**Hand-over note: life-size posing robot, visit to the display research group**

The group studies how passers-by read posture and works with two department stores. They want a life-size humanoid robot on a stand, with its frame left open so that staff can see and reach the works. It strikes poses and gestures. It need not walk. Expect 10 a year.

**Size and place**
- Standing height 1.6 to 2.0 m. The stand fits on a floor area 1 m square.
- Robot and stand together weigh 80 kg at most.
- Standing loose, it must not tip under a 75 N push at shoulder height, in any pose. Where the public can touch it, the floor may be drilled.
- Dry, dusty indoor air.

**Movement**
- It turns 160° in all on its stand, bends the knees 40° to crouch, lifts an arm 60° sideways, and turns the head 35° each way. The trunk turns and sways.
- A forearm bends 90° within 2 s.
- The busiest joints make 4,000 moves a day for ten years.

**Loads**
- 0.3 kg at each forearm tip, hand included, and 3 kg of shells and clothes.
- Their display hands each fix with two M4 screws, 20 mm apart in line.

**People nearby**
- With the power cut, it holds its pose.
- A forearm that meets somebody gives way below 25 N at the hand.
- The operator needs an emergency stop from outside the arms' reach.

**Supply**
- 24 V, 240 W from the store's mains unit, which stays off the robot. One supply cable crosses the floor.

**Maker**
A small precision machine shop. Ten a year won't carry moulds or dies, and two fitters build each robot.

---

## What the crouch and the push ask

I allow 21 kg for the figure. Clothes and hands bring it to 24.6 kg, of which about 24 kg is above the left knee. Two cases size the structure:

- **Crouch:** the hips sit well behind the knee, with the centre of mass about 0.30 m behind it. With the trunk near upright, 24 kg × 9.81 × 0.30 m = 71 N m. Leaning back as far as the hip allows moves the centre of mass to about 0.42 m and the load to 99 N m, an estimate to be tested.
- **Push:** 75 N at 1.44 m is 108 N m at the floor.

## Standing on one shin

| Choice | Option | Result |
|---|---|---|
| Support | Post to the pelvis, 0.9 m high | Bending the knees can't lower the body |
| | Both shins fixed | The legs close a loop, so neither can gesture |
| | **Left shin fixed to a short post** | Right leg hangs free; the left knee carries everything |
| Leg drive | 8 N m worm gearmotor at the joint | The knee needs a further 13:1 stage |
| | Ball screw | Runs back under load, so each axis needs a brake |
| | **Trapezoidal screw strut** | Locks itself, but is slow |
| Base | Steel disc, 1 m × 10 mm | 62 kg; about 89 kg in all, over the limit |
| | Aluminium disc, 1 m × 10 mm | 21 kg, rights with only 100 N m |
| | **Steel disc, 840 × 10 mm** | 43 kg, rights with about 170 N m |

The post is 30 × 40 mm bar on a geared turntable. Upright, the offset figure (37 N m) and a sideways push (78 N m) meet at the lower shin bolt. The sleeve hole leaves 28 mm of width there: 115 N m / 4,200 mm³ = 27 MPa, against 240 MPa yield. The left thigh's tube is weaker sideways: 91 N m / 1,060 mm³ = 86 MPa, against about 170 MPa.

The shin's two M8 bolts are 35 mm apart. The knee drive's peak, 146 N m on its longest lever, puts 4.2 kN on each. Ground 12 mm sleeves round the bolts, in reamed holes, take this as dowels at 73 MPa of shear, against about 120 MPa at yield. They end 0.7 mm short of the stack, so the bolts clamp the plates and not the sleeves.

## Six screw struts for the legs

A 24 V motor lies beside a Tr12×3 screw and drives it through a planetary head and a 1:1 spur pair. The screw is 38% efficient. Below 50% it can't be driven back, so no brake is needed. Two guide rods take the screw's torque. Each left leg drive also needs a safety nut, since a nut worn through would drop the figure, and must show from outside when the safety nut has taken over; the room for it is still to be worked out.

At 19:1 a strut gives 1,000 N. On the knee's shortest lever, 59.5 mm, that is 60 N m, too little for the crouch. The left knee therefore gets a 35:1 head: 1,800 N and 107 N m, at 9°/s.

| Axis | Needs, N m | Rated, N m |
|---|---|---|
| Left knee, crouched and leaning back | 99 | 107 |
| Hip pitch, trunk leaning as far as it goes | 20 kg × 0.23 m: 45 | 76 |
| Hip roll, leaning to the free leg with that arm out | 20 kg × 0.17 m: 33 | 97 |
| Waist or chest roll, one arm out | about 4 | 8 |
| Shoulder lift at 70° | 3.5 | 6.3 |
| Shoulder swing, arm level | 2.7 | 8 |
| Upper-arm twist, elbow bent | 0.9 | 1.5 |
| Elbow, forearm level | 0.8 | 2.5 |

Base turn carries no weight about its axis. Its 76:20 gears give 28 N m for friction and starting. A spring of 18 N on a 15 mm lever balances the head's 0.27 N m, which leaves the nod servo little to hold. Ankles are clamped and set by hand.

Crouched and leaning back, the knee pin carries at most 1.7 kN from the strut, less 0.24 kN of weight, on two 12 mm bore ball bearings. The inner one, beside the strut, takes about 1.5 kN of the strut's force, against a static rating of about 2.4 kN.

## A trunk of two channels, arms that yield

Two 70 × 30 × 3 channels stand 64 mm apart and open outward. The hip roll struts slant into their open sides, and the waist motor's case fits between them. The shoulder yoke pivots in the chest, so the shoulders sway together.

A crank and link in a window of each upper arm drive the elbow at 1:1. The gearmotor has a 3.5 N m slip clutch ahead of its angle sensor. At 240 mm the forearm slips at 15 N, or 18 N when it is pushed up against its load. Its angle stays known.

## Ten a year, without tools

| Pieces | Material | Process and what it asks |
|---|---|---|
| Base disc | S235 | Laser cut, tapped, powder coated |
| Turn wheel, pinion, drive gears | C45 | Turned, hobbed |
| Shins, thighs, hip blocks, columns, arms | 6063-T6 | Stock sections, sawn, milled and drilled; the section sets the wall |
| Thigh ends | 7075-T6 | Milled plate, bonded and screwed 75 mm into the tube |
| Post | 6061-T6 | Sawn bar, reamed sockets |
| Knee cheeks, yoke plates, wings, neck plates | 6061-T6, 4–5 mm | Laser outline; bearing seats finished in a jig |
| Hip yokes, waist case, towers, deck, gear cases | 6061-T6 | Milled from solid; inside corners suit the cutter |
| Hip and knee pins, drive studs | 42CrMo4 | Turned, hardened, ground |
| Push rods, dowel sleeves | Stainless 303 | Turned or ground bar |
| Guide and elbow bushes | Phosphor bronze | Turned, reamed |
| Drive covers | PA12 | Powder printed, with rails and rod sockets in one piece |
| Head tray and guards, chest cover | 5052-H32, 1.5 mm | Laser cut; tray and cover bent |

Bought: one type of worm gearmotor for five axes, two elbow and two twist gearmotors, two lift actuators, two head servos, six leg motors, lead screws, bearings and two crossed-roller rings.

## Power, stop and moving cables

Six leg bridges at 3.58 A could ask over 21 A, and the supply gives 10 A. Above 8 A the controller slows all axes alike. Several loaded leg moves at once therefore take longer.

The stop sits on a pendant with a 5 m lead. One contact drops a relay and the other shuts a transistor, so either cuts the motors.

The floor cable is clamped to the disc, then hangs in a loose length that takes the base's turn. P-clips hold the bundles on post, trunk, yoke and head, with slack between them for each joint. Each leg drive has one cable for motor, position sensor and end switches.

## Building and servicing

1. Run the six leg drives on the bench.
2. Fit ring, wheel, post and deck to the disc.
3. Build the left leg aside, pins first so that they line up the cheeks, and bolt it to the post.
4. Add the trunk and the left roll drive, then the right leg and its roll drive.
5. Fit chest and yoke, arms, neck and head.
6. Lay the harness from the base up, then zero the sensors and test the stop.

A leg drive comes off as a unit by its two eyes, its plug and the trunk's cable clip. With the power off, a 2.5 mm key through its cap winds it back. Before a left leg drive comes off, the trunk must hang from a hoist, for nothing else holds the figure up.

## Check against the brief

| Target | Verdict |
|---|---|
| Height 1.6–2.0 m | Met: 1,773 mm at rest, about 1.81 m with the head nodded forward |
| Floor 1 m square | Met: 840 mm disc |
| 80 kg | Met: about 70 kg by estimate; weigh the first |
| 75 N push | To be tested: about 130 N upright, estimated 90 N in the worst pose, before the parts still to come; if it falls short, the disc must be thicker, at 4.3 kg a millimetre; two M8 floor screws where the public can touch it |
| Indoor dust | To be tested: bearing shields, rod wipers and the lips of the leg position sensors are the main seals |
| Turn 160°, knee 40°, arm 60°, head ±35° | Met: 180°, 45°, 70°, ±45° |
| Trunk turns and sways | Met: ±30° and ±15°, if the arm on the low side is lifted at least as far as the chest rolls |
| Forearm 90° in 2 s | Met: 1.5 s at 60°/s |
| 4,000 moves a day, ten years | To be tested: 14.6 million moves against 20 million for the leg position sensors; nuts, gearmotors and flexing cables are unproven. At 1.5 s a move the motors run 6,100 h, longer than brushes usually last, so they must be changed at intervals that the test sets |
| Hand and clothing loads | To be tested at the left knee, about 99 of 107 N m when leaning back, without the safety nuts, hip guards, elbow covers and forearm joints still to come, of which each kilogram adds about 4 N m (9.81 × 0.42 m); beyond 1.9 kg the controller must limit the lean, or the knee drive needs a higher ratio; met by the other torques above |
| Hand screws | Met: two M4 holes, 20 mm apart |
| Holds its pose unpowered | To be tested: screws and worms lock, but the twist gears hold 1.1 N m against 0.9, and the head has only its spring and servo gears when the trunk leans; whichever creeps needs a power-off brake |
| Forearm yields below 25 N | Met within its bending range, 18 N; missed against the stops 3° outside that range, as when a straight arm swings forward into somebody, and missed sideways or end-on, where there is no clutch. The forearm needs a sprung joint just past the elbow that gives every way below 25 N, end-on too, and stops all motors before its travel runs out, yet carries its 0.8 N m |
| Stop outside the arms' reach | Met: 5 m lead; the arms reach about 0.85 m from the post when upright, and under 1.5 m crouched and leaning back |
| 24 V, 240 W | Met, by slowing the axes: 8 A for motors and 0.5 A for logic, of 10 A; the mains unit stands apart, with one supply cable across the floor |
| Ten a year, no moulds or dies | Met: made pieces are cut, turned, milled, bent or printed; the heaviest, the 43 kg disc, is a lift for both fitters |

The hips remain open mechanisms. Only the current trip and the customer's shells guard a finger there. Clear, screwed-on guards must close those gaps through the whole travel, and staff then need a key to reach in; whether such guards can follow pitch and roll at once is still to be drawn. The elbow windows need covers too, for the crank presses 146 N there (3.5 N m / 24 mm) before the clutch slips. The free right foot could strike the guard over the power board, 52 mm high, so the controller bars any pose that brings the sole under 65 mm. That protection is software alone. The board must move out of the foot's sweep, since it could short and burn if crushed; its new place is still to be found.

The model that follows has none of these changes yet. Safety nuts, forearm joint, hip guards, elbow covers and the board's move hold up its release; the hoist and the motor intervals don't.

design.py (build123d, millimetres) builds the pieces and their assembly, and ends with product, the parts list, where each made piece names the folder of its shop programs. Its other words: bodies: what moves as one, the first standing still; joins: how the copies of a body hold; joints: a tree, each at 0 in the pose drawn; stops: copies that meet at the end of a range; loops: pins that close a linkage; couples: gears, screws, belts and cables; springs: their two ends; cables: drawn only; order: each copy with the way it comes from, and how far; show: about six seconds of the product at work; yearly: how many are made in a year; spec: the ratings, loads, sizes and flows of such a product; drives: what moves each axis; tools: tool points with their payload. Part 1 of 5:

FILE: design.py
"""Mannequin robot on its stand: sizes, pieces, assembly and product."""

import math
from contextlib import contextmanager

from build123d import *


# ---------------------------------------------------------------- pose, degrees from upright; 1 is its left, -1 its right
SIDES = {1: "left", -1: "right"}
SHIN_LEAN = 7  # the left shin is bolted to the post with its foot this far back
POSE = {"base turn": 0, "left ankle": 7, "left knee": 4, "left hip pitch": -1, "left hip roll": -1,
        "right hip roll": 3, "right hip pitch": 6, "right knee": 5, "right ankle": 0,
        "waist": 0, "chest roll": 10, "neck turn": 0, "head nod": 0,
        "left shoulder lift": 33, "left shoulder swing": 0, "left arm twist": 27, "left elbow": 76,
        "right shoulder lift": 2, "right shoulder swing": 10, "right arm twist": -3, "right elbow": 55}
RANGES = {"base turn": (-92, 92), "ankle": (-15, 15), "knee": (0, 45), "hip pitch": (-10, 30), "hip roll": (-10, 10),
          "waist": (-32, 32), "chest roll": (-15, 15), "neck turn": (-45, 45), "head nod": (-22, 22),
          "shoulder lift": (0, 70), "shoulder swing": (-30, 90), "arm twist": (-50, 50), "elbow": (0, 110)}  # base turn, waist, twist and nod from stop to stop

# ---------------------------------------------------------------- standard sizes
PITCH = {2.5: 0.45, 3: 0.5, 4: 0.7, 5: 0.8, 6: 1, 8: 1.25, 16: 1}
CLEAR = {2.5: 2.9, 3: 3.4, 4: 4.5, 5: 5.5, 6: 6.6, 8: 8.4}
CAP_HEAD = {2.5: (4.5, 2.5, 2), 3: (5.5, 3, 2.5), 4: (7, 4, 3), 5: (8.5, 5, 4), 6: (10, 6, 5), 8: (13, 8, 6)}  # ISO 4762: across, high, key
BUTTON_HEAD = {3: (5.7, 1.65, 2), 4: (7.6, 2.2, 2.5), 5: (9.5, 2.75, 3), 6: (10.5, 3.3, 4), 8: (14, 4.4, 5)}  # ISO 7380
SUNK_HEAD = 2.24  # ISO 10642: head over thread diameter
NUT_FLATS = {3: 5.5, 4: 7, 5: 8, 6: 10, 8: 13}
NUT_HEIGHT = {"Nut": {3: 2.4}, "Thin nut": {8: 4}, "Lock nut": {4: 5, 5: 6.2, 6: 7, 8: 9.2}}
WASHER = {6: (6.4, 12, 1.6), 8: (8.4, 16, 1.6)}  # ISO 7089
WIDE_WASHER = {4: (4.3, 12, 1), 5: (5.3, 15, 1.2), 6: (6.4, 18, 1.6)}  # ISO 7093
THICK_WASHER = {6: (6.4, 17, 3), 8: (8.4, 21, 4)}  # DIN 7349, which bridges the hole of a dowel sleeve
BEARINGS = {"F6900": (10, 22, 6, 25, 1.5), "F6001": (12, 28, 8, 30.5, 1.5), "F6801": (12, 21, 5, 23, 1.1),  # bore, outside, width, flange
            "F686": (6, 13, 5, 15, 1.1), "F6804": (20, 32, 7, 35, 1.5)}
THRUST, THRUST_WASHER, PLAIN_BUSH = (8, 16, 5), 1.3, (8, 10, 5)  # F8-16M, and the bush between a pair: bore, outside, width
SHIM, SHIM_D = 1, {6: 9, 10: 16, 12: 18, 20: 28}
LEAD_IN, HUB_ROOT = 0.4, 0.5
SLIP = 0.2  # a plug's clearance in its tube
CORNER = 3.5  # inside corners of milled outlines
PLATE = 5
PIN_D, SMALL_PIN_D, STOUT_PIN_D, PIN_COLLAR, PIN_FIT, PIN_SHORT = 10, 6, 12, 16, 0.01, 0.2
EYE_D, BALL_W, BALL_D, EYE_W = 8, 12, 16, 9  # rod ends, DIN ISO 12240-4 series K
ROD_END_L, ROD_END_R = 42, 12
BIG_FLANGE, BIG_W = BEARINGS["F6900"][4], BEARINGS["F6900"][2]
SMALL_FLANGE, SMALL_W = BEARINGS["F686"][4], BEARINGS["F686"][2]
KNEE_FLANGE, KNEE_W = BEARINGS["F6001"][4], BEARINGS["F6001"][2]
SPINDLE_FLANGE, SPINDLE_W = BEARINGS["F6801"][4], BEARINGS["F6801"][2]
BEARING_PRESS, PRESS = 0.01, 0.03  # seats of ball bearings, and of dowels and bushes, are reamed this much under
BOND, PILOT_FIT, SQUARE_FIT = 0.03, 0.02, 0.035  # play for retaining compound; off a spigot; off a gearmotor's drive square, whose hub is broached to the stock size
BIG_SEAT, SMALL_SEAT = BEARINGS["F6900"][1] - BEARING_PRESS, BEARINGS["F686"][1] - BEARING_PRESS

# ---------------------------------------------------------------- bought drives: output along z, face at z = 0, motor toward +y
WORM_W, WORM_H, WORM_BOX, WORM_MOTOR = 40, 34, (-20, 38), (29, 100, 21)  # motor: across, far end, under the face
# One stock worm gear motor serves five axes
WORM_HOLES = [(x, y) for y in (-12, 28) for x in (-14, 14)]
WORM_SQUARE, WORM_ROUND, WORM_SHAFT, SQUARE_R = 7, 6.5, 21.5, 0.5
WORM_SENSOR, MINI_SENSOR = (20, 4), (14, 3)  # caps of the angle sensors on the tails of the output shafts: across, high
MINI_W, MINI_H, MINI_BOX, MINI_MOTOR = 32, 22, (-14, 32), (24, 64, 15)
MINI_HOLES = [(x, y) for y in (-7, 26) for x in (-9, 9)]
MINI_SHAFT, SMALL_SQUARE, SMALL_SQUARE_L = 21, 4.5, 12
MINI_PILOT, PILOT_BUSH = (4, 10.5), (7, 3.5, 9, 1.5)  # the shaft runs on into a bush in the far wall: across, long; the bush and its flange likewise
TWIST_D, TWIST_L, TWIST_FLANGE, TWIST_SHAFT, TWIST_HOLES = 22, 61, (25, 3), 13, [(10, 10), (-10, -10)]
SERVO_W, SERVO_H, SERVO_BOX, SERVO_HOLES = 21, 34, (-10.5, 30.5), [(-6.5, 24), (6.5, 24)]
HORN_D, HORN_H, HORN_HOLES = 20, 9, [(7, 0), (0, 7), (-7, 0), (0, -7)]
JACK_W, JACK_BODY, JACK_CLOSED, JACK_STROKE, JACK_ROD, JACK_EYE_W = 22, (8, 112), 128, 50, 9, 8
JACK_RATING = dict(newtons=300, peak=330, speed=15)
RINGS = {"Base ring": dict(bore=55, split=86, d=120, high=15, inner=65, outer=105, screw=5, count=8),
         "Waist ring": dict(bore=20, split=41, d=70, high=12, inner=28, outer=57, screw=3, count=6)}  # RU85 and RU42
RING_SINK, RING_RELIEF = 0.5, 0.5  # their rings are flush, so each neighbour stands clear of the ring that it isn't bolted to

# ---------------------------------------------------------------- base
DISC_D, DISC_T, PAD_D, PAD_T, PAD_CIRCLE, PADS = 840, 10, 40, 3, 796, 12
ANCHOR_CIRCLE, ANCHOR_ANGLE = 760, 35  # two countersunk M8 floor screws hold it wherever the public can touch it
DISC_TOP = PAD_T + DISC_T
POST_AT = (254, 62)
TURN_MODULE, WHEEL_TEETH, PINION_TEETH, WHEEL_T, PINION_T, PINION_HUB = 1.5, 76, 20, 10, 12, 16
TURN_CENTRES = TURN_MODULE * (WHEEL_TEETH + PINION_TEETH) / 2
WHEEL_Z, WHEEL_SPIGOT = DISC_TOP + RINGS["Base ring"]["high"] + RING_RELIEF, 3
DECK_X, DECK_W, DECK_CORNER, DECK_HOLE, DECK_PLAY = (-68, 116), 136, 14, 78, 0.06
DECK_TOP, DECK_CEILING, MOTOR_WALL = WHEEL_Z + PINION_T + WORM_ROUND, WHEEL_Z + WHEEL_T + 1.5, 4
DECK_SCREWS, DECK_SINK = [(x, y) for x in (-56, 56) for y in (-56, 56)], 6
TURN_MOTOR_ANGLE = 45  # the motor lies in the sector that the left foot never passes over
TURN_STOP_R, TURN_STOP_ANGLE, TURN_STOP, TURN_GROOVE = 47, 120, (6, 12), (7, 4)  # a dowel in the deck, and its groove in the wheel
SWITCH_ANGLE, SWITCH, SWITCH_PITCH, SWITCH_GAP = 25, (5, 20), 0.5, 0.8  # sees that groove in one half of the turn
POST_W, POST_D, POST_SCREWS, POST_GAP = 30, 40, (-10, 10), 28
POST_BLOCK, POST_BLOCK_Z, POST_BLOCK_SCREW = 20, (350, 450), 12
SOCKET_DEEP = 12  # the sleeves round the shin's bolts reach so far into the post, and take the figure's moment as dowels
POWER_AT, POWER_BOARD = (88, 328), (92, 104)
BOARD_GUARD, LONG_STANDOFF = (100, 112, 6), 20  # a clear plate over the power board
PENDANT_AT, PENDANT, PENDANT_KEYS, STOP_Y = (-420, -640), (64, 160, 50), (-48, -12), 42  # held by the operator, beyond the arms' reach
COIL_AT, COIL_R, COIL_TURNS = (125, -680), 150, 3.75  # the spare length of its 5 m lead
BOARD_T, BOARD_INSET, STANDOFF = 1.6, 4, 10

# ---------------------------------------------------------------- legs
LEG_W, LEG_D, LEG_WALL = 16, 40, 2
PLUG_T, PLUG_W = LEG_W - 2 * LEG_WALL - SLIP, LEG_D - 2 * LEG_WALL - SLIP
KNEE_Z, THIGH, SHIN = 486, 398, 364
THIGH_TUBE, TANG, TANG_SCREWS = (-55, 30 - THIGH), 75, (15, 60)
EYE_R, KNEE_EYE_R = 12, 14
DRIVE_TOP, KNEE_LEVER = (75, -55), (62, -24)  # y, z from the hip and from the knee axis
CHEEK_IN, CHEEK_OUT = 41, 17  # the knee cheeks' inner faces, inboard and outboard of the thigh
CHEEK_OUTLINE = [(-32, 19), (20, 19), (36, -3), (74, -12), (74, -36), (21, -50), (21, -104), (-12, -104), (-32, -32)]
KNEE_BAR, KNEE_BARS = (10, 8), [(-26, 6), (-26, -20)]
SHIN_X, SHIN_TOP, SHIN_BOLTS, SHIN_END = LEG_W / 2 - CHEEK_IN, -30, (-55, -90), 20
ANKLE_DROP, ANKLE_FOOT = 36, (-28, 28)
SOLE, SOLE_W, SOLE_T, SOLE_SCREWS = (-95, 45), 56, 4, (-18, 18)
HIP_W, HIP_H, HIP_WALL, HIP_Y = 90, 40, 4, (-30, 78)  # stock tube; from the hip pitch axis
HIP_SLOT, HIP_WINDOW = 18, 64  # its floor is open from end to end, and behind the axis a finger's width clear of the thigh head's arm
THIGH_NECK = (-40, -52)  # the thigh head widens between these, well under the block
HIP_AXIS = (67, -26, -37)  # the pitch axis from the roll axis
HANGER_BOLTS = (36, 66)
SHIN_SLEEVE, HANGER_SLEEVE = 12, 9  # dowel sleeves round the bolts of shin and hanger, in reamed holes
SLEEVE_SHORT = 0.7  # they end inside the thinnest stock plates, so that the bolts clamp the plates and never a sleeve
YOKE_X, YOKE_H, YOKE_NOTCH, NOTCH_R, YOKE_SCREWS = (-17, 119), 34, 23, 5.5, [(x, y) for x in (41, 93) for y in (-12, 12)]
ROLL_EYE = (106, 6)
DRIVE_X = CHEEK_IN - BALL_W / 2  # a drive lies this far to each side of the thigh

# ---------------------------------------------------------------- leg drive: z from the rear eye along the rod, motor at +y
DRIVE_W, DRIVE_Y, DRIVE_NOSE_Y, DRIVE_R, DRIVE_WALL = 42, (-21, 55), 19, 6, 2.5
CAP_Z, CASE_Z, GEAR_FLOOR, SPIGOT, LUG_R, LUG_BEVEL = 19, (24, 56), 44, 8, 14, 8
BULGE_END, BULGE_R, DRIVE_END = 148, 5, 252
EYE_SLEEVE, EYE_BUSH, EYE_PLAY, EYE_FLOAT = 12, 16, 0.05, 0.2  # the rear eye is a plain pivot, so that the drive can't rock about its rod
GEAR_MODULE, GEAR_TEETH, GEAR_T, GEAR_HUB, GEAR_SQUARE, BACKLASH = 1, 32, 8, (12, 2.5), 5.5, 0.08
MOTOR_Y, MOTOR_D, MOTOR_L, MOTOR_Z, MOTOR_PILOT = GEAR_MODULE * GEAR_TEETH, 32, 92, 48, 16
MOTOR_HOLES = [(x, y) for x in (-9, 9) for y in (-9, 9)]
# 87 mN m at 2.9 A and 7200 rpm, through the gear head (80%), the 1:1 spur pair (97%) and the Tr12x3 screw (38%); 3.55 A for the peak
LEG_MOTORS = {"Leg motor": dict(ratio=19, newtons=1000, peak=1220, speed=19), "Stance motor": dict(ratio=35, newtons=1800, peak=2200, speed=10)}
GEAR_POCKET, GEAR_NECK, SPIGOT_MIDDLE = 36, 20, CASE_Z[1] - SPIGOT / 2
THRUST_PROUD = 1.5
GEAR_Z = GEAR_FLOOR - THRUST_PROUD
CAP_SCREWS = [(x, y) for x in (-16, 16) for y in (-16, 16)]
LEAD_HOLE, LEAD_HOLE_D, GROMMET_D = (14.5, 48.5), 6, 8
RELEASE_KEY, RELEASE_HOLE = (2.5, 4), 5  # a hexagon key in the motor's shaft winds a dead drive back, through a plugged hole in the cap
SCREW_D, SCREW_LEAD, SCREW_END, SHAFT_END = 12, 3, 196, 25
NUT_D, NUT_L, NUT_NOSE, NUT_HOME = 22, 20, 10, 60
CARRIER, CARRIER_Y, CARRIER_SCREWS, SPIGOT_PLAY = (36, 24.6, 22), -10, (5, 17), 0.2
GUIDES, GUIDE_D, GUIDE_L, GUIDE_DEEP, GUIDE_PLAY, GUIDE_SOCKET = [(-13.5, 9.5), (13.5, 9.5)], 6, 175, 9, 0.1, 18
GUIDE_Z = CASE_Z[1] - GUIDE_DEEP
ROD_D, ROD_L, ROD_BORE, ROD_THREAD, ROD_END_OUT = 16, 190, (13, 110), 11, 26
CLOSED, STROKE = NUT_HOME + NUT_L + CARRIER[2] - ROD_THREAD + ROD_L + ROD_END_OUT, 100
BUSH_D, BUSH_PLAY, BUSH_L, BUSH_FLANGE, WIPER_T, WIPER_LIP = 22, 0.3, 16, (24, 2), 4, 1.5
BUSH_Z = DRIVE_END - WIPER_LIP - WIPER_T - BUSH_L
STRIP, STRIP_Y, STRIP_Z, STRIP_SCREWS, RAIL_Z = (32, 172), -18, CASE_Z[1] - SPIGOT + 0.3, (-10, 10), 66
POT, POT_X, POT_Z, POT_TAB = (9, 5, 128), 10, NUT_HOME + NUT_L + (CARRIER[2] + STROKE) / 2, (1.2, 4.5, 4)
TAB_POCKET, MAGNET, MAGNET_PROUD = (5, 4.6, 4.1), (4, 3), 1
OVERRUN, HALL_REACH = 1.5, 3  # an end switch trips so far past its joint's range, when the magnet is so near

# ---------------------------------------------------------------- trunk: z from the hip roll axes
COLUMN_X, COLUMN_W, COLUMN_D, COLUMN_WALL, COLUMN_Z = 47, 30, 70, 3, (-15, 335)
YOKE_D = COLUMN_D + 2 * (SHIM + BIG_FLANGE + PLATE)
ROLL_TOP = (2, 323)
DOUBLER_T, DOUBLER_X, ROLL_SLEEVE = 4, (-11, 15), 14  # inside the columns
FOOT_SCREWS, HEAD_SCREWS = [(8, 40), (8, 78), (8, 110), (-4, 110)], [(8, 253), (8, 288)]
GAP = 2 * COLUMN_X - COLUMN_W
BRIDGE, BRIDGE_Z, WEB_SCREWS, WAIST_BOLT_Z = (56, 16), 125, (-17, 17), 318
WAIST_Z, WAIST_Y, WAIST_WALL, WAIST_R = (295, 365), (-48, 66), 4, 8.5
WAIST_ROOM = (WAIST_WALL - GAP / 2, GAP / 2 - WAIST_WALL), (WAIST_Z[0] + WAIST_WALL, WAIST_Z[1] - WAIST_WALL - RING_RELIEF)
WAIST_FLANGE, WAIST_PILOT = (40, 1.5), (16, 8)  # the hub between ring and plate
WAIST_STOP_R, WAIST_SLOT = 42, 9.5  # a screw head in a slot of the plate
WAIST_PLATE = (82, 150, 5)
WAIST_TOP = WAIST_Z[1] + RINGS["Waist ring"]["high"]
CHEST_Z = WAIST_TOP + WAIST_FLANGE[1] + WAIST_PLATE[2]
DRIVER_BOARD, CONTROL_BOARD = (62, 108), (62, 108)
BRACKET_T, BRACKET_X, BRACKET_Z, BRACKET_L = 2, -5, (228, 298), 124

# ---------------------------------------------------------------- chest: z from its underside; the yoke's sizes from its roll axis
CHEST_W, CHEST_H, CHEST_L, CHEST_WALL, TOWER_PLAY = 68, 40, 140, 4, 0.1
TOWER_W, TOWER_D, TOWER_Y, TOWER_TOP, REAR_TOP = CHEST_W - 2 * CHEST_WALL, 42, 28, 155, 72
TOWER_SCREWS, COVER_SCREWS = [(58, 13), (42, 31)], (56, 142)
CHEST_AXIS = 54
COVER_T, COVER_Z, COVER_LAP, COVER_Y = 1.5, (24, 42), 14, 74
KITE_T, KITE_Y = 4, TOWER_Y - BIG_FLANGE - SHIM
CHEST_HUB, CHEST_SPIGOT, CHEST_HUB_CIRCLE = (32, 10.2), 13, 25  # behind the breast plate
KITE = [(16, -16), (38, 12), (58, 74), (73, 100), (70, 118), (30, 166)]
WING = [(46, 76), (80, 76), (148, 52), (172, 60), (178, 88), (158, 113), (46, 116)]
WING_BOLTS, WING_STAY = [(60, 107), (55, 85)], (81, 88)
BEARING_CAP, BEARING_CAP_CIRCLE = (10, 28, 1.5), 21  # over each lift bearing: bore, outside, thick
WING_TOP, WING_TOP_AT, WING_TOP_SCREWS = (80, 10), 70, (-30, 30)  # the bar along a wing's top edge: long, thick; its middle from the inner corner
WING_Y = KITE_Y - 2 * KITE_T
LIFT_AXIS, JACK_FOOT, LIFT_LEVER = (162, 82), (26, 18), (-10, -25)
SLEEVE_L, DOWEL_D, LEVER_DOWEL, FOOT_DOWEL, COLLAR_D = 10, 5, 28, 50, 13

# ---------------------------------------------------------------- arms
SWING_DROP, TONGUE_X, TONGUE_END, SHOULDER_HUB, LEVER_R = 70, (4.5, 21.5), 12, 8, 6
SHOULDER_W = 2 * (WING_Y - SMALL_FLANGE - SHIM)
FORK_X = (TONGUE_X[0] - SHIM - BIG_FLANGE, TONGUE_X[1] + SHIM + BIG_FLANGE)
ARM_X, ARM_BLOCK_Z, FORK_TOP = sum(FORK_X) / 2, (-44, -21), 20
CROSS_PIN, CROSS_PIN_Z = (4, 20), -36  # a spring pin through block and spindle, shut in by the cheeks
TWIST_STOP_R, TWIST_STOP, TWIST_STOP_DEEP, TWIST_NOTCH = 17, (3, 12), 6.5, 4  # a dowel in the block, and its notch behind the tube's top
ARM_DROP = SHIM + SPINDLE_FLANGE - ARM_BLOCK_Z[0]
UPPER_ARM, FOREARM = 280, 240
ARM_W, ARM_WALL, ARM_END, ARM_PLUG_L, ARM_PLUG_SCREWS = 30, 2, 12, 20, [(-10, -8), (10, -8)]
SPINDLE_COLLAR, SPINDLE_TOP, SPINDLE_BORE = (14.5, 2), 20, 6.5  # inside the upper arm
SPINDLE_SEAT = 0.5 + SPINDLE_COLLAR[1] + SPINDLE_FLANGE - ARM_PLUG_L
ELBOW_Z = SWING_DROP + ARM_DROP - UPPER_ARM
CRANK_R, CRANK_HUB, CRANK_TIP, CRANK_ANGLE, LINK_L, LINK_W, LINK_T = 24, 7, 5, 55, 55, 9, 3  # inside the upper arm
CRANK_Z = ELBOW_Z + LINK_L
NUT_PLATE, NUT_PLATE_RIM = (25, 3), 5  # inside the upper arm
REAR_WINDOW, FRONT_WINDOW, WINDOW_W, WINDOW_R = -72, ELBOW_Z + 13, 25, 4.5
ELBOW_STOP_Z = ELBOW_Z + 18  # when the clutch slips, a dowel here and the front window's edge stop the forearm 3 degrees outside its range
ELBOW_SLEEVE, ELBOW_BUSH, ELBOW_COLLAR, ELBOW_FLOAT = 9, 12, 14, 0.3  # a plain bearing from wall to wall
FOREARM_W, FOREARM_WALL, FOREARM_START, ELBOW_HUB, ELBOW_TANG = 16, 2, 22, 10, 30
FOREARM_SCREWS, HAND_SCREWS = (30, 44), (10, 30)
LINK_PIN = (4, 4, 7, 2, 6)  # shoulder and its length, head and its height, thread length

# ---------------------------------------------------------------- neck and head
SEAT_T, SEAT_W, SEAT_SCREWS = 8, 60, (-13, 13)  # between the yoke plates
SEAT_Z = KITE[-1][1] - SEAT_T
NECK_X, NECK_FOOT, NECK_FOOT_SCREWS = 20, (-24, 14, 12), (-16, 7)
NECK = [(-25, 0), (14, 0), (2, 50), (-18, 96), (-70, 150), (-92, 152), (-104, 130), (-62, 84), (-38, 44)]
NOD_AXIS, NOD_SERVO_LEAN = (-84, 134), 43
NECK_WEB, NECK_WEB_T, NECK_WEB_Y, NECK_WEB_SCREWS = (14, 62), 6, -22, (24, 52)
HEAD_TILT, TRAY_N, TRAY_T, TRAY_W, TRAY_LAP, TRAY_V = 52, 24, 1.5, 132, 17, (0, 116)  # v up the tray, n out of it
EAR_X, EAR_T, EAR_SCREWS = NECK_X + HORN_H, 6, (18, 32)
EAR = [(38, TRAY_N), (10, TRAY_N), (-20, 6), (-20, -6), (-14, -26), (8, -26), (38, 12)]
NOD_STOP_R, NOD_STOP_ANGLE, NOD_STOP, NOD_SLOT = 19, 270 + NOD_SERVO_LEAN, (4, 14), 6  # a dowel in the neck, and its slot in the ear
SPRING_EAR, SPRING_NECK, SPRING_PIN = (-15, 2), (-64, 98), (4, 8, 7, 2, 5)  # a spring outside the right ear bears the head's weight
SPRING_WIRE, SPRING_D, SPRING_COILS, SPRING_FREE = 0.9, 7.5, 22, 32
GUARD = [(0, 22), (0, -20), (14, -64), (40, -88), (108, -121), (148, -120), (170, -79), (140, -8), (116, 22)]
MESH_D, MESH_PITCH, GUARD_RODS, GUARD_SCREWS = 6, 9, [(110, -110), (158, -80)], [(20, 14), (96, 14)]
HEAD_BOARD_X, BOARD_V = 32, 58
CONTROL_AT = (86, -48)  # inside the right guard
CONVERTER, CONVERTER_V = (96, 56, 24), 76  # behind the tray
HARNESS_BAR, HARNESS_AT, HARNESS_SCREWS = (16, 6), (76, -6), (-4.5, 4.5)  # between the guards; the head's cables are clipped to it

# ---------------------------------------------------------------- sockets (JST XH, VH and GH, Micro-Fit, MSTB), from each board's middle; cables
XH_HIGH, VH_HIGH, FIT_HIGH, MSTB_HIGH = 7, 9.4, 9.9, 12
SIDE_MOUTH = {"XH": (6, 3.5), "MSTB": (10, 4.5)}  # side entry, on the power board: where the cores end, from the pins and over the board
AXIS_SOCKETS = [(x, y) for x in (-26, 26) for y in (-28, 0, 28)]
BUS_IN, BUS_OUT, LEG_BUS_IN = (0, 47), (0, -47), (0, 48.5)
POWER_SOCKETS = {"inlet": (-31, -41), "bus": (-9, -41), "pendant": (18, -42), "motor": (36, -22), "switch": (36, 0)}
CONTROL_SOCKETS = {"converter": (-24, 28), "nod": (24, 30), "turn": (24, 16), "host": (24, -4)}
STRIP_SOCKET = (3, 61)  # x and z in the drive
LEAD_D, LEG_LEAD_D, POWER_D, BUS_D = 4, 5.5, 7, 6  # six cores of 0.14 mm2; then with power cores of 0.5, 1.5 and 1 mm2
TIE_MOUNT, TIE_STRAP, TIE_SIZES = (13, 2), (2.5, 1), (7, 8, 9)  # by the bundle that a tie closes round
CLIP_W, CLIP_WALL, CLIP_TAB, CLIP_LUG, CLIP_DEEP = 9, 2, 1, 5.5, 9  # rubber-lined P-clips for M4, DIN 3016-1: band, loop, tab, screw from the loop, its thread
CLIPS = {"supply": ((-143, 240, DISC_TOP), (0, 0, 1), (0, 1, 0), 7),  # place on its link, way out of the face, way of the cables, bundle
         "disc": ((112, 197, DISC_TOP), (0, 0, 1), (1, -2, 0), 16), "deck": ((94, 50, DECK_TOP), (0, 0, 1), (-3, -1, 0), 16),
         "post": ((-7, POST_D / 2, 310), (0, 1, 0), (0, 0, 1), 16), "bridge": ((-4, BRIDGE[0] / 2, BRIDGE_Z), (0, 1, 0), (0, 0, 1), 19),
         "back": ((0, KITE_Y, 138), (0, 1, 0), (0, 0, -1), 18), "neck": ((-4, NECK_WEB_Y + NECK_WEB_T / 2, 44), (0, 1, 0), (0, 0, -1), 4),
         "head": ((0, HARNESS_AT[0], HARNESS_AT[1] - HARNESS_BAR[1] / 2), (0, 0, -1), (0, -1, 0), 18)}
ROD_TIE_X, ROD_TIE = 14, 9  # the servo and serial leads are tied to the lower guard rod
NECK_LOOP = [(-38, 135, 0), (-8, 90, 65), (40, 70, 55), (62, 22, -5)]  # the head's bundle between its clips: y and z from the neck's foot, lean from plumb
INLINE_PLUG, INLINE_SIZE = (-222, 68, 435), (28, 14, 34)  # from the post's axis and the floor
SERVO_PLUGS, SERVO_PLUG = [(40, 101, 100), (40, 48, 75)], (10, 24, 18)  # from the neck's foot

# ================================================================ features
X, Y, Z = Vector(1, 0, 0), Vector(0, 1, 0), Vector(0, 0, 1)
UP = (Align.CENTER, Align.CENTER, Align.MIN)
HOLE_TABLE = {"cut": True, "rows": []}  # the shop reads a piece's holes here, and builds its blank without them


def aim(at=(0, 0, 0), z=Z, x=None):
    """The place at a point with its z, and if it matters its x, along the given ways."""
    return Plane(origin=at, x_dir=x, z_dir=z).location


def barrel(d, z0, z1, at=(0, 0), mode=Mode.ADD):
    with Locations((*at, min(z0, z1))):
        Cylinder(d / 2, abs(z1 - z0), align=UP, mode=mode)


def slab(xs, ys, zs, mode=Mode.ADD):
    with Locations((min(xs), min(ys), min(zs))):
        Box(*(abs(b - a) for a, b in (xs, ys, zs)), align=Align.MIN, mode=mode)


def both(size):
    return (-size / 2, size / 2)


def holes(spots, way, d, depth, blind=False, pitch=0, ream=False, mouth=0):
    """Holes from spots along way; mouth: the diameter of a countersink or lead-in. In a blind hole the drill runs on past tap or reamer."""
    core, run_on = (d - pitch, 3 * pitch) if pitch else (d - 0.25, 0.6) if ream else (d, 0)
    HOLE_TABLE["rows"] += [dict(at=tuple(p), way=tuple(way), d=d, depth=depth, blind=blind, pitch=pitch, ream=ream, mouth=mouth, core=core, run_on=run_on) for p in spots]
    if HOLE_TABLE["cut"]:
        with Locations(*[aim(p, way) for p in spots]):
            Cylinder(d / 2, depth, align=UP, mode=Mode.SUBTRACT)
            if blind and run_on:
                Cylinder(core / 2, depth + run_on, align=UP, mode=Mode.SUBTRACT)
            if mouth:
                Cone(mouth / 2, d / 2, (mouth - d) / 2, align=UP, mode=Mode.SUBTRACT)


def clear(spots, way, screw, depth, sunk=False):
    holes(spots, way, CLEAR[screw], depth, mouth=round(SUNK_HEAD * screw + 0.05, 1) * sunk)


def tapped(spots, way, screw, depth, blind=True):
    holes(spots, way, screw, depth, blind=blind, pitch=PITCH[screw])


def seat(spots, way, d, depth, blind=False):
    holes(spots, way, d, depth, blind=blind, ream=True, mouth=round(d + 2 * LEAD_IN, 1))


def clip_screw(name):
    """Where a cable clip's screw enters the face that carries it."""
    at, out, way, size = CLIPS[name]
    return Vector(at) + Vector(out).cross(Vector(way).normalized()) * (size / 2 + CLIP_WALL + CLIP_LUG)


def drive_square(size):
    return rounded_box(both(size), both(size), SQUARE_R)


def square_hole(size, place, depth):
    """A broached drive square from place along its -z."""
    holes([place.position], -Plane(place).z_dir, size, depth)
    if HOLE_TABLE["cut"]:
        layer(drive_square(size), -depth, 0, Plane(place), Mode.SUBTRACT)


def circle_of(d, count, start=0):
    return [(d / 2 * math.cos(a), d / 2 * math.sin(a)) for a in (math.radians(start + 360 * k / count) for k in range(count))]


def turned(point, angle):
    c, s = math.cos(math.radians(angle)), math.sin(math.radians(angle))
    return (point[0] * c - point[1] * s, point[0] * s + point[1] * c)


def mirrored(points):
    return points + [(-x, z) for x, z in points[::-1]]


def corners(size, at=(0, 0)):
    """A board's four screw holes."""
    return [(at[0] + i * (size[0] / 2 - BOARD_INSET), at[1] + k * (size[1] / 2 - BOARD_INSET)) for i in (-1, 1) for k in (-1, 1)]


def outline(points, radius):
    """A polygon with rounded corners."""
    area = sum(a[0] * b[1] - a[1] * b[0] for a, b in zip(points, points[1:] + points[:1]))
    with BuildSketch() as sketch:
        Polygon(*(points if area > 0 else points[::-1]), align=None)
        if radius:
            fillet(sketch.vertices(), radius)
    return sketch.sketch


def lever(a, ra, b, rb):
    """Two round ends and the tangents between them."""
    way = math.degrees(math.atan2(b[1] - a[1], b[0] - a[0]))
    spread = math.degrees(math.acos((ra - rb) / math.dist(a, b)))
    on = lambda centre, r, angle: Vector(centre) + Vector(turned((r, 0), way + angle))
    with BuildSketch() as sketch:
        with BuildLine():
            ThreePointArc(on(a, ra, spread), on(a, ra, 180), on(a, ra, -spread))
            Line(on(a, ra, -spread), on(b, rb, -spread))
            ThreePointArc(on(b, rb, -spread), on(b, rb, 0), on(b, rb, spread))
            Line(on(b, rb, spread), on(a, ra, spread))
        make_face()
    return sketch.sketch


def stop_slot(radius, wide, middle, swing, pin):
    """A curved slot whose ends meet a pin that swings so far to each side of the middle."""
    half = swing - math.degrees((wide - pin) / 2 / radius)
    with BuildSketch() as sketch:
        SlotArc(Edge.make_three_point_arc(*(turned((radius, 0), middle + side * half) for side in (-1, 0, 1))), wide)
    return sketch.sketch


def rounded_box(xs, ys, radius):
    return outline([(xs[0], ys[0]), (xs[1], ys[0]), (xs[1], ys[1]), (xs[0], ys[1])], radius)


def layer(sketch, z0, z1, plane=Plane.XY, mode=Mode.ADD):
    """Extrudes a sketch between two heights over a plane."""
    extrude(plane.offset(z0) * sketch, amount=z1 - z0, dir=plane.z_dir, mode=mode)


def revolved(points):
    """Turns an outline of (radius, z) about z."""
    revolve(Plane.XZ * outline(points, 0), Axis.Z)


def teeth(module, count):
    """An involute wheel of 20 degrees with a tooth on +x."""
    pitch = module * count / 2
    base, tip, root = pitch * math.cos(math.radians(20)), pitch + module, pitch - 1.25 * module
    involute = lambda r: math.tan(a := math.acos(min(base / r, 1))) - a
    half = lambda r: math.degrees((math.pi * module / 2 - BACKLASH) / (2 * pitch) + involute(pitch) - involute(r))
    foot = max(base, root)
    on = lambda r, side, k: turned((r, 0), 360 * k / count + side * half(r))
    edges = []
    for k in range(count):
        for side in (-1, 1):
            edges.append(Edge.make_three_point_arc(on(foot, side, k), on(pitch, side, k), on(tip, side, k)))
            if foot > root:
                edges.append(Edge.make_line(on(root, side, k), on(foot, side, k)))
        edges += [Edge.make_line(on(tip, -1, k), on(tip, 1, k)), Edge.make_line(on(root, 1, k), on(root, -1, k + 1))]
    return Face(Wire(edges))


def tube(xs, ys, zs, wall, along):
    """A length of rectangular tube along the axis of that number."""
    slab(xs, ys, zs)
    slab(*[span if k == along else (min(span) + wall, max(span) - wall) for k, span in enumerate((xs, ys, zs))], mode=Mode.SUBTRACT)


# ================================================================ bought parts
def hexagon(flats):
    return outline(circle_of(flats / math.cos(math.pi / 6), 6), 0)


def make_screw(kind, d, length):
    with BuildPart() as screw:
        r, tip = d / 2, [(0, -length), (0.38 * d, -length), (d / 2, 0.12 * d - length)]
        if kind == "Cap screw":
            head, top, key = CAP_HEAD[d]
            revolved(tip + [(r, 0), (head / 2, 0), (head / 2, 0.9 * top), (0.45 * head, top), (0, top)])
        elif kind == "Button screw":
            head, top, key = BUTTON_HEAD[d]
            revolved(tip + [(r, 0), (head / 2, 0), (head / 2, 0.15 * top), (0.43 * head, 0.55 * top), (0.25 * head, top), (0, top)])
        elif kind == "Sunk screw":
            head, top, key = SUNK_HEAD * d, 0, BUTTON_HEAD[d][2]
            revolved(tip + [(r, r - head / 2), (head / 2, 0), (0, 0)])
        else:
            top, key = 0, d / 2
            revolved(tip + [(r, 0), (0, 0)])
        layer(hexagon(key), top - 0.4 * d, top, mode=Mode.SUBTRACT)
    return screw.part


def make_nut(kind, d):
    high = NUT_HEIGHT[kind][d]
    with BuildPart() as nut:
        layer(hexagon(NUT_FLATS[d]), 0, high * (0.7 if kind == "Lock nut" else 1))
        barrel(0.9 * NUT_FLATS[d], 0, high)
        barrel(d, 0, high, mode=Mode.SUBTRACT)
    return nut.part


def make_ring(bore, d, high):
    with BuildPart() as ring:
        revolved([(bore / 2, 0), (d / 2, 0), (d / 2, high), (bore / 2, high)])
    return ring.part


def make_bearing(size, ring):
    """Flanged and shielded; the flange bears on z = 0."""
    bore, d, wide, flange, lip = BEARINGS[size]
    low, inner, shield = lip - wide, (bore + 0.32 * (d - bore)) / 2, (d - 0.3 * (d - bore)) / 2
    with BuildPart() as bearing:
        if ring == "inner":
            revolved([(bore / 2, low), (inner, low), (inner, lip), (bore / 2, lip)])
        else:
            revolved([(inner + 0.2, low + 0.4), (shield, low + 0.4), (shield, low), (d / 2 - 0.3, low), (d / 2, low + 0.3), (d / 2, 0),
                      (flange / 2, 0), (flange / 2, lip), (shield, lip), (shield, lip - 0.4), (inner + 0.2, lip - 0.4)])
    return bearing.part


def make_thrust_bearing(side):
    """Stands on its housing washer, which is drawn in one with balls and cage."""
    bore, d, high = THRUST
    with BuildPart() as bearing:
        if side == "shaft":
            revolved([(bore / 2, high - THRUST_WASHER), (d / 2 - 0.1, high - THRUST_WASHER), (d / 2 - 0.1, high), (bore / 2, high)])
        else:
            revolved([(bore / 2 + 0.1, 0), (d / 2, 0), (d / 2, THRUST_WASHER), (d / 2 - 1, THRUST_WASHER), (d / 2 - 1, high - THRUST_WASHER), (bore / 2 + 0.1, high - THRUST_WASHER)])
    return bearing.part


def ring_holes(name, ring):
    return circle_of(RINGS[name][ring], RINGS[name]["count"], 180 / RINGS[name]["count"])


def make_slewing_ring(name, ring):
    size = RINGS[name]
    high, screw, race = size["high"], size["screw"], size["split"] / 2
    with BuildPart() as part:
        if ring == "inner":
            revolved([(size["bore"] / 2, 0), (race, 0), (race, high / 2 - 2), (race + 2, high / 2), (race, high / 2 + 2), (race, high), (size["bore"] / 2, high)])
            holes([(x, y, 0) for x, y in ring_holes(name, ring)], Z, screw, high)
        else:
            race += 0.1
            revolved([(race, 0), (size["d"] / 2, 0), (size["d"] / 2, high), (race, high), (race, high / 2 + 2), (race + 2, high / 2), (race, high / 2 - 2)])
            clear([(x, y, 0) for x, y in ring_holes(name, ring)], Z, screw, high)
            holes([(x, y, high) for x, y in ring_holes(name, ring)], -Z, CAP_HEAD[screw][0] + 1, screw + RING_SINK)
    return part.part


def make_ball():
    """The ball of a rod end, bored along z."""
    with BuildPart() as ball:
        Sphere(BALL_D / 2 - 0.03)
        barrel(2 * BALL_D, *both(BALL_W), mode=Mode.INTERSECT)
        barrel(EYE_D, *both(BALL_W), mode=Mode.SUBTRACT)
    return ball.part


def make_rod_end():
    """Its eye along z, its M8 shank toward -x."""
    with BuildPart() as end:
        barrel(2 * ROD_END_R, *both(EYE_W))
        with Locations(aim((0, 0, 0), -X)):
            Cylinder(EYE_D / 2, ROD_END_L, align=UP)
        Sphere(BALL_D / 2, mode=Mode.SUBTRACT)
    return end.part


def side_motor(d, y0, y1, drop):
    with Locations(aim((0, y0, -drop), Y)):
        Cylinder(d / 2, y1 - y0 - 12, align=UP)
        Cylinder(d / 2 - 1.5, y1 - y0, align=UP)


def make_worm_gearmotor():
    with BuildPart() as motor:
        layer(rounded_box(both(WORM_W), WORM_BOX, 7), -WORM_H, 0)
        side_motor(WORM_MOTOR[0], WORM_BOX[1] - 4, *WORM_MOTOR[1:])
        barrel(WORM_SENSOR[0], -WORM_H - WORM_SENSOR[1], -WORM_H)
        barrel(PIN_D + 0.05, -20, 0, mode=Mode.SUBTRACT)
        holes([(x, y, 0) for x, y in WORM_HOLES], -Z, 4, 10)
    return motor.part


def make_worm_output():
    with BuildPart() as shaft:
        barrel(PIN_D - PIN_FIT, -20, WORM_ROUND)
        layer(drive_square(WORM_SQUARE - SQUARE_FIT), WORM_ROUND, WORM_SHAFT)
        barrel(4, WORM_SHAFT - 12, WORM_SHAFT, mode=Mode.SUBTRACT)
    return shaft.part


def make_elbow_gearmotor():
    with BuildPart() as motor:
        layer(rounded_box(both(MINI_W), MINI_BOX, 3), -MINI_H, 0)
        side_motor(MINI_MOTOR[0], MINI_BOX[1] - 2, *MINI_MOTOR[1:])
        barrel(MINI_SENSOR[0], -MINI_H - MINI_SENSOR[1], -MINI_H)
        barrel(SMALL_PIN_D + 0.05, -15, 0, mode=Mode.SUBTRACT)
        clear([(x, y, 0) for x, y in MINI_HOLES], -Z, 3, MINI_H)
    return motor.part


def make_squared_shaft(inside, length):
    """A 6 mm output shaft with a drive square."""
    with BuildPart() as shaft:
        barrel(SMALL_PIN_D - PIN_FIT, -inside, length - SMALL_SQUARE_L - 0.5)
        layer(drive_square(SMALL_SQUARE - SQUARE_FIT), length - SMALL_SQUARE_L - 0.5, length)
    return shaft.part


def make_elbow_shaft():
    with BuildPart() as shaft:
        add(make_squared_shaft(15, MINI_SHAFT))
        barrel(MINI_PILOT[0] - PIN_FIT, MINI_SHAFT, MINI_SHAFT + MINI_PILOT[1])
        chamfer(shaft.faces().sort_by(Axis.Z)[-1].edges(), LEAD_IN)
    return shaft.part


def make_pilot_bush():
    """Its flange bears on z = 0."""
    bore, (d, long, flange, lip) = MINI_PILOT[0] + PRESS, PILOT_BUSH
    with BuildPart() as bush:
        revolved([(bore / 2, -long), (d / 2, -long), (d / 2, 0), (flange / 2, 0), (flange / 2, lip), (bore / 2, lip)])
    return bush.part


def make_twist_gearmotor():
    with BuildPart() as motor:
        layer(rounded_box(both(TWIST_FLANGE[0]), both(TWIST_FLANGE[0]), 2), -TWIST_FLANGE[1], 0)
        barrel(TWIST_D, -TWIST_L, 0)
        barrel(SMALL_PIN_D + 0.05, -12, 0, mode=Mode.SUBTRACT)
        clear([(x, y, 0) for x, y in TWIST_HOLES], -Z, 2.5, TWIST_FLANGE[1])
    return motor.part


def make_servo():
    with BuildPart() as servo:
        layer(rounded_box(both(SERVO_W), SERVO_BOX, 2), -SERVO_H, 0)
        barrel(6.05, -10, 0, mode=Mode.SUBTRACT)
        holes([(x, y, 0) for x, y in SERVO_HOLES], -Z, 3, 8)
    return servo.part


def make_servo_horn():
    with BuildPart() as horn:
        barrel(6, -10, 0.5)
        barrel(HORN_D, 0.5, HORN_H)
        holes([(x, y, HORN_H) for x, y in HORN_HOLES], -Z, 3, 7.5)
    return horn.part


def make_lift_actuator():
    """z from its rear eye along the rod, eye along x, motor at +y."""
    with BuildPart() as jack:
        layer(rounded_box(both(JACK_W), (-10, 27), 9), JACK_BODY[0], 84)
        layer(rounded_box(both(JACK_W), (-10, 16), 9), 84, JACK_BODY[1])
        layer(lever((0, 0), 5, (0, JACK_BODY[0] + 2), 6), *both(JACK_EYE_W), Plane.YZ)
        barrel(JACK_ROD + 0.1, 30, JACK_BODY[1], mode=Mode.SUBTRACT)
        holes([(-JACK_EYE_W / 2, 0, 0)], X, DOWEL_D + 0.08, JACK_EYE_W)
    return jack.part


def make_lift_rod():
    with BuildPart() as rod:
        barrel(JACK_ROD, 31 - JACK_CLOSED, -12)
        layer(lever((0, 0), JACK_ROD / 2, (0, -12), 2), *both(JACK_EYE_W - 0.4), Plane.YZ)
        holes([(-JACK_EYE_W / 2, 0, 0)], X, DOWEL_D + 0.05, JACK_EYE_W)
    return rod.part


def gear_end(top):
    """The shaft end that takes a drive gear: a square and an M5 thread."""
    low = GEAR_Z - GEAR_HUB[1] - GEAR_T + 0.5
    layer(drive_square(GEAR_SQUARE - 0.04), low, top)
    barrel(5, SHAFT_END, low)


def make_leg_motor():
    with BuildPart() as motor:
        barrel(MOTOR_D, MOTOR_Z, MOTOR_Z + 33)
        barrel(MOTOR_D - 2, MOTOR_Z, MOTOR_Z + MOTOR_L - 12)
        barrel(MOTOR_D - 8, MOTOR_Z, MOTOR_Z + MOTOR_L)
        barrel(MOTOR_PILOT - 0.04, MOTOR_Z - 2, MOTOR_Z)
        barrel(8.05, MOTOR_Z - 2, MOTOR_Z + 14, mode=Mode.SUBTRACT)
        holes([(x, y, MOTOR_Z) for x, y in MOTOR_HOLES], Z, 3, 8)
    return motor.part


def make_leg_motor_shaft():
    with BuildPart() as shaft:
        barrel(8, GEAR_Z, MOTOR_Z + 14)
        gear_end(GEAR_Z)
        layer(hexagon(RELEASE_KEY[0]), SHAFT_END, SHAFT_END + RELEASE_KEY[1], mode=Mode.SUBTRACT)
    return shaft.part


def make_lead_screw():
    """Its square runs on past the gear, so that the gear's lock nut sets the play of the thrust bearings."""
    shoulder, square = CASE_Z[1] + THRUST_PROUD, GEAR_Z + 0.3
    with BuildPart() as screw:
        barrel(SCREW_D, shoulder, SCREW_END)
        barrel(THRUST[0] - PIN_FIT, square, shoulder)
        gear_end(square)
    return screw.part


def make_lead_nut():
    with BuildPart() as nut:
        barrel(NUT_D, -NUT_L, 0)
        barrel(ROD_D, 0, NUT_NOSE)
        barrel(SCREW_D + 0.06, -NUT_L, NUT_NOSE, mode=Mode.SUBTRACT)
    return nut.part


def make_potentiometer():
    with BuildPart() as pot:
        slab(both(POT[0]), (0, POT[1]), both(POT[2]))
        slab(both(3.1), (1.5, POT[1]), both(STROKE + 12), mode=Mode.SUBTRACT)
    return pot.part


def make_potentiometer_slider():
    with BuildPart() as slider:
        slab(both(3), (1.53, POT[1]), both(8))
        slab(both(POT_TAB[0]), (POT[1], POT[1] + POT_TAB[1]), both(POT_TAB[2]))
    return slider.part


def make_shoulder_screw(d, length, head, high, thread):
    with BuildPart() as pin:
        revolved([(0, -thread), (1.5, -thread), (1.5, 0), (d / 2 - 0.02, 0), (d / 2 - 0.02, length), (head / 2, length), (head / 2, length + high), (0, length + high)])
        layer(hexagon(2), length + 0.5, length + high, mode=Mode.SUBTRACT)
    return pin.part


SPRING_FOOT = Vector(turned(tuple(Vector(SPRING_NECK) - Vector(NOD_AXIS)), -HEAD_TILT - POSE["head nod"]))  # the neck's pin, seen from the ear
SPRING_SPAN = (SPRING_FOOT - Vector(SPRING_EAR)).length


def make_nod_spring():
    """As fitted, along z from the middle of one pin to the other; its hooks lie in the plane of x."""
    r, turns = (SPRING_D - SPRING_WIRE) / 2, SPRING_COILS - 1 / 6
    low = 2 * r - (SPRING_WIRE + SPRING_PIN[0]) / 2
    with BuildPart() as spring:
        with BuildLine() as path:
            coil = Edge.make_helix((SPRING_SPAN - 2 * low) / turns, SPRING_SPAN - 2 * low, r, (0, 0, low)).rotate(Axis.Z, 30)
            add(coil)
            for end, way in ((0, -Z), (1, Z)):
                middle = Z * (coil @ end).Z + way * r
                Spline(coil @ end, middle + X * r, tangents=((coil % end) * way.Z, way))
                ThreePointArc(middle + X * r, middle + way * r, middle - (X + way).normalized() * r)
        with BuildSketch(Plane(path.wire() @ 0, z_dir=path.wire() % 0)):
            Circle(SPRING_WIRE / 2)
        sweep(path=path.wire())
    return spring.part


def make_rod(d, z0, z1):
    with BuildPart() as rod:
        barrel(d, z0, z1)
    return rod.part


def make_pad():
    with BuildPart() as pad:
        revolved([(0, -PAD_T), (0.42 * PAD_D, -PAD_T), (PAD_D / 2, 0), (0, 0)])
    return pad.part


def make_standoff(length):
    with BuildPart() as standoff:
        layer(hexagon(NUT_FLATS[3]), 0, length)
        barrel(3, -6, 0)
        barrel(3, length - 7, length, mode=Mode.SUBTRACT)
    return standoff.part


def make_pendant():
    """Lies on its back; the lead leaves its end at -y. Reset and start are the two low keys."""
    wide, long, high = PENDANT
    with BuildPart() as pendant:
        layer(rounded_box(both(wide), both(long), 12), 0, high)
        fillet(pendant.faces().sort_by(Axis.Z)[-1].edges(), 5)
        for y in PENDANT_KEYS:
            barrel(28, high, high + 3, (0, y))
            barrel(22, high, high + 5, (0, y))
        with Locations(aim((0, -long / 2, high / 4), -Y)):
            Cone(9, 5, 24, align=UP)
        barrel(22, high - 20, high, (0, STOP_Y), Mode.SUBTRACT)
    return pendant.part


def make_stop_button():
    with BuildPart() as button:
        revolved([(0, -20), (11, -20), (11, 0), (15, 0), (15, 8), (10, 8), (10, 15), (20, 16), (20, 23), (12, 28), (0, 29)])
    return button.part


def make_sector_switch():
    """From its face up, with its lock nut on the deck."""
    d, long = SWITCH
    deck = DECK_TOP - WHEEL_Z - WHEEL_T - SWITCH_GAP
    with BuildPart() as switch:
        barrel(d, 0, long)
        layer(hexagon(7), deck, deck + 2.5)
    return switch.part


def make_grommet():
    """Slit; grips the cable in the cap, and its head bears on z = 0."""
    with BuildPart() as grommet:
        bore, r = LEG_LEAD_D / 2 + 0.05, GROMMET_D / 2 + 0.15
        revolved([(bore, -2), (r + 1, -2), (r + 1.5, 0), (r, 0), (r, CASE_Z[0] - CAP_Z), (bore, CASE_Z[0] - CAP_Z)])
    return grommet.part

def make_blanking_plug():
    """Its head bears on z = 0."""
    r = RELEASE_HOLE / 2 + 0.15
    with BuildPart() as plug:
        revolved([(0, -1.5), (r + 1, -1.5), (r + 1.5, 0), (r, 0), (r, 4), (0, 4)])
    return plug.part


def make_cable_clip(size):
    """Stands on z = 0 with its tab toward +y; the cables run along x."""
    r = size / 2 + CLIP_WALL
    with BuildPart() as clip:
        with BuildSketch() as tab:
            SlotCenterToCenter(r + CLIP_LUG, CLIP_W, 90)
        layer(Pos(0, (r + CLIP_LUG) / 2) * tab.sketch, 0, CLIP_TAB)
        with Locations(aim((0, 0, r), X)):
            Cylinder(r - 0.1, CLIP_W + 1)
            Cylinder(size / 2, CLIP_W + 1, mode=Mode.SUBTRACT)
        barrel(CLEAR[4], 0, CLIP_TAB, (0, r + CLIP_LUG), Mode.SUBTRACT)
    return clip.part


def make_rod_tie():
    """Round a guard rod that lies along z, and the leads on its side toward +x."""
    rod, (strap, t) = PINS["Guard rod"][0] / 2, TIE_STRAP
    leads = (rod + ROD_TIE / 2, 0)
    with BuildPart() as tie:
        layer(lever((0, 0), rod + t, leads, ROD_TIE / 2 + t), *both(strap))
        layer(lever((0, 0), rod, leads, ROD_TIE / 2), *both(strap), mode=Mode.SUBTRACT)
    return tie.part


def make_cable_tie(size):
    """On its adhesive mount; the cables run along x."""
    (wide, high), (strap, t) = TIE_MOUNT, TIE_STRAP
    with BuildPart() as tie:
        layer(rounded_box(both(wide), both(wide), 2), 0, high)
        with Locations(aim((0, 0, high + size / 2), X)):
            Cylinder(size / 2 + t, strap)
            Cylinder(size / 2 + 0.1, wide, mode=Mode.SUBTRACT)
    return tie.part


def make_plug(size):
    with BuildPart() as plug:
        Box(*size)
        chamfer(plug.edges(), 2)
    return plug.part


def converter_holes():
    return [(x, y) for x in both(CONVERTER[0] - 16) for y in both(CONVERTER[1] - 16)]


def make_converter():
    with BuildPart() as converter:
        slab(both(CONVERTER[0]), both(CONVERTER[1]), (-CONVERTER[2], 0))
        for k in range(-4, 5):
            slab((9 * k - 2.5, 9 * k + 2.5), both(CONVERTER[1]), (-CONVERTER[2], 6 - CONVERTER[2]), mode=Mode.SUBTRACT)
        holes([(x, y, 0) for x, y in converter_holes()], -Z, 3, 7)
    return converter.part


# ================================================================ spacers, pins and boards
INSIDE_COLUMN = COLUMN_D - 2 * (COLUMN_WALL + DOUBLER_T)
SPACERS = {  # bore, outside, length
    "Hip spacer": (10.1, 15, (HIP_W - PLUG_T) / 2 + BIG_FLANGE - BIG_W - SHIM),
    "Knee spacer": (12.1, 17, CHEEK_OUT - KNEE_FLANGE - PLUG_T / 2),
    "Long knee spacer": (12.1, 17, CHEEK_IN - KNEE_FLANGE - PLUG_T / 2),
    "Strut spacer": (8.1, 12, CHEEK_IN + CHEEK_OUT - BALL_W),
    "Roll sleeve": (PIN_D + PILOT_FIT, ROLL_SLEEVE - BOND, YOKE_D - 2 * (PLATE + BIG_FLANGE)),
    "Eye sleeve": (EYE_D + PILOT_FIT, EYE_SLEEVE - PILOT_FIT, BALL_W),
    "Eye bush": (EYE_SLEEVE - PILOT_FIT + EYE_PLAY, EYE_BUSH + PRESS + 0.01, BALL_W - EYE_FLOAT),
    "Shin spacer": (SHIN_SLEEVE + 0.1, 22, CHEEK_IN + CHEEK_OUT - LEG_WALL),
    "Shin sleeve": (CLEAR[8], SHIN_SLEEVE - PILOT_FIT, CHEEK_IN + CHEEK_OUT + 2 * PLATE - SLEEVE_SHORT),
    "Post sleeve": (CLEAR[8], SHIN_SLEEVE - PILOT_FIT, CHEEK_IN + CHEEK_OUT + 2 * PLATE + SOCKET_DEEP - SLEEVE_SHORT),
    "Hanger sleeve": (WASHER[6][0], HANGER_SLEEVE - PILOT_FIT, PLATE + HIP_WALL - SLEEVE_SHORT),
    "Hanger spacer": (8.1, PIN_COLLAR, HIP_W / 2 - DRIVE_X - BALL_W / 2),
    "Yoke spacer": (8.1, PIN_COLLAR, (YOKE_D - BALL_W) / 2 - PLATE),
    "Column spacer": (8.1, 12, (INSIDE_COLUMN - BALL_W) / 2),
    "Elbow sleeve": (SMALL_PIN_D + PILOT_FIT, ELBOW_SLEEVE - PILOT_FIT, ARM_W - 2 * ARM_WALL),
    "Twist spacer": (12.1, 15, 2 * (SPINDLE_FLANGE - SPINDLE_W) - SPINDLE_SEAT),
    "Waist stop": (5.1, 10, CHEST_Z - WAIST_Z[1] - CAP_HEAD[5][1] - 0.5),
    "Chest sleeve": (4.2, PIN_D - PIN_FIT, KITE_T + SHIM + BIG_W),
    "Trunnion sleeve": (4.2, PIN_D - PIN_FIT, SLEEVE_L)}
REAMED = ("Roll sleeve", "Eye sleeve", "Eye bush", "Elbow sleeve")
HIP_STACK = HIP_W + 2 * BIG_FLANGE
STRUT_STACK = CHEEK_IN + CHEEK_OUT + 2 * PLATE
ROLL_STACK = COLUMN_D + 2 * (SHIM + BIG_W)
KNEE_STACK = (KNEE_FLANGE - KNEE_W - CHEEK_IN, CHEEK_OUT - KNEE_FLANGE + KNEE_W)
LIFT_STACK = SHOULDER_W + 2 * (SHIM + SMALL_W)
PINS = {  # diameter, length, the thread in each end and its depth
    "Hip pin": (PIN_D - PIN_FIT, HIP_STACK - PIN_SHORT, 6, 13),
    "Roll pin": (PIN_D - PIN_FIT, ROLL_STACK - PIN_SHORT, 6, 13),
    "Strut pin": (EYE_D - PIN_FIT, STRUT_STACK - PIN_SHORT, 4, 9),
    "Lift pin": (SMALL_PIN_D - PIN_FIT, LIFT_STACK - PIN_SHORT, 4, 9),
    "Elbow pin": (SMALL_PIN_D - PIN_FIT, ARM_W - PIN_SHORT, 4, 9),
    "Wing stay": (12, 2 * WING_Y, 5, 11),
    "Guard rod": (7, TRAY_W, 3, 9)}
STUDS = {name: [(STOUT_PIN_D - PIN_FIT, start + PIN_SHORT, collar), (PIN_COLLAR, collar, DRIVE_X - BALL_W / 2),  # journal, collar and stub: diameter, from, to
                (EYE_D - PIN_FIT, DRIVE_X - BALL_W / 2, DRIVE_X + BALL_W / 2 - PIN_SHORT)] for name, (start, collar) in (("Knee pin", KNEE_STACK), ("Drive stud", both(PLUG_T)))}
COLLAR_L = KITE_Y - KITE_T - JACK_EYE_W / 2 - 0.1


def make_spacer(name):
    bore, d, length = SPACERS[name]
    with BuildPart() as spacer:
        barrel(d, 0, length)
        chamfer(spacer.edges().filter_by(GeomType.CIRCLE), 0.3)
        holes([(0, 0, length)], -Z, bore, length, ream=name in REAMED)
    return spacer.part


def make_pin(name):
    d, length, screw, depth = PINS[name]
    with BuildPart() as pin:
        barrel(d, *both(length))
        chamfer(pin.edges().filter_by(GeomType.CIRCLE), LEAD_IN)
        for end in (-1, 1):
            tapped([(0, 0, end * length / 2)], -Z * end, screw, depth)
    return pin.part


def make_stud(name):
    """z from the middle of the thigh; its stub carries the eye of a leg drive."""
    steps = STUDS[name]
    with BuildPart() as stud:
        for step in steps:
            barrel(*step)
        ends = stud.edges().filter_by(GeomType.CIRCLE).sort_by(Axis.Z)
        chamfer([ends[0], ends[-1]], LEAD_IN)
        tapped([(0, 0, steps[0][1])], Z, 6, 13)
        tapped([(0, 0, steps[-1][2])], -Z, 5, 12)
    return stud.part


def make_actuator_collar():
    """Centres the lift actuator's eye and holds its dowel, which slides out when the set screw is eased."""
    with BuildPart() as collar:
        barrel(COLLAR_D, 0, COLLAR_L)
        chamfer(collar.edges().filter_by(GeomType.CIRCLE), 0.3)
        holes([(0, 0, COLLAR_L)], -Z, DOWEL_D + 0.1, COLLAR_L)
        tapped([(COLLAR_D / 2, 0, COLLAR_L / 2)], -X, 3, COLLAR_D / 2 - 1.5, blind=False)
    return collar.part


def make_board(size):
    with BuildPart() as board:
        slab(both(size[0]), both(size[1]), (0, BOARD_T))
        holes([(x, y, 0) for x, y in corners(size)], Z, 3.2, BOARD_T)
    return board.part


def make_power_board():
    return make_board(POWER_BOARD)


def make_driver_board():
    return make_board(DRIVER_BOARD)


def make_arm_board():
    """As large as the driver board, with small bridges for the upper body's motors."""
    return make_board(DRIVER_BOARD)


def make_control_board():
    return make_board(CONTROL_BOARD)


def strip_screws():
    return [(x, STRIP_Z + STRIP[1] / 2 - SPIGOT_MIDDLE) for x in STRIP_SCREWS]


def make_sensor_strip():
    """Hip, knee and roll strips differ only in where their two end switches sit."""
    with BuildPart() as strip:
        slab(both(STRIP[0]), both(STRIP[1]), (0, BOARD_T))
        holes([(x, y, 0) for x, y in strip_screws()], Z, 3.2, BOARD_T)
    return strip.part
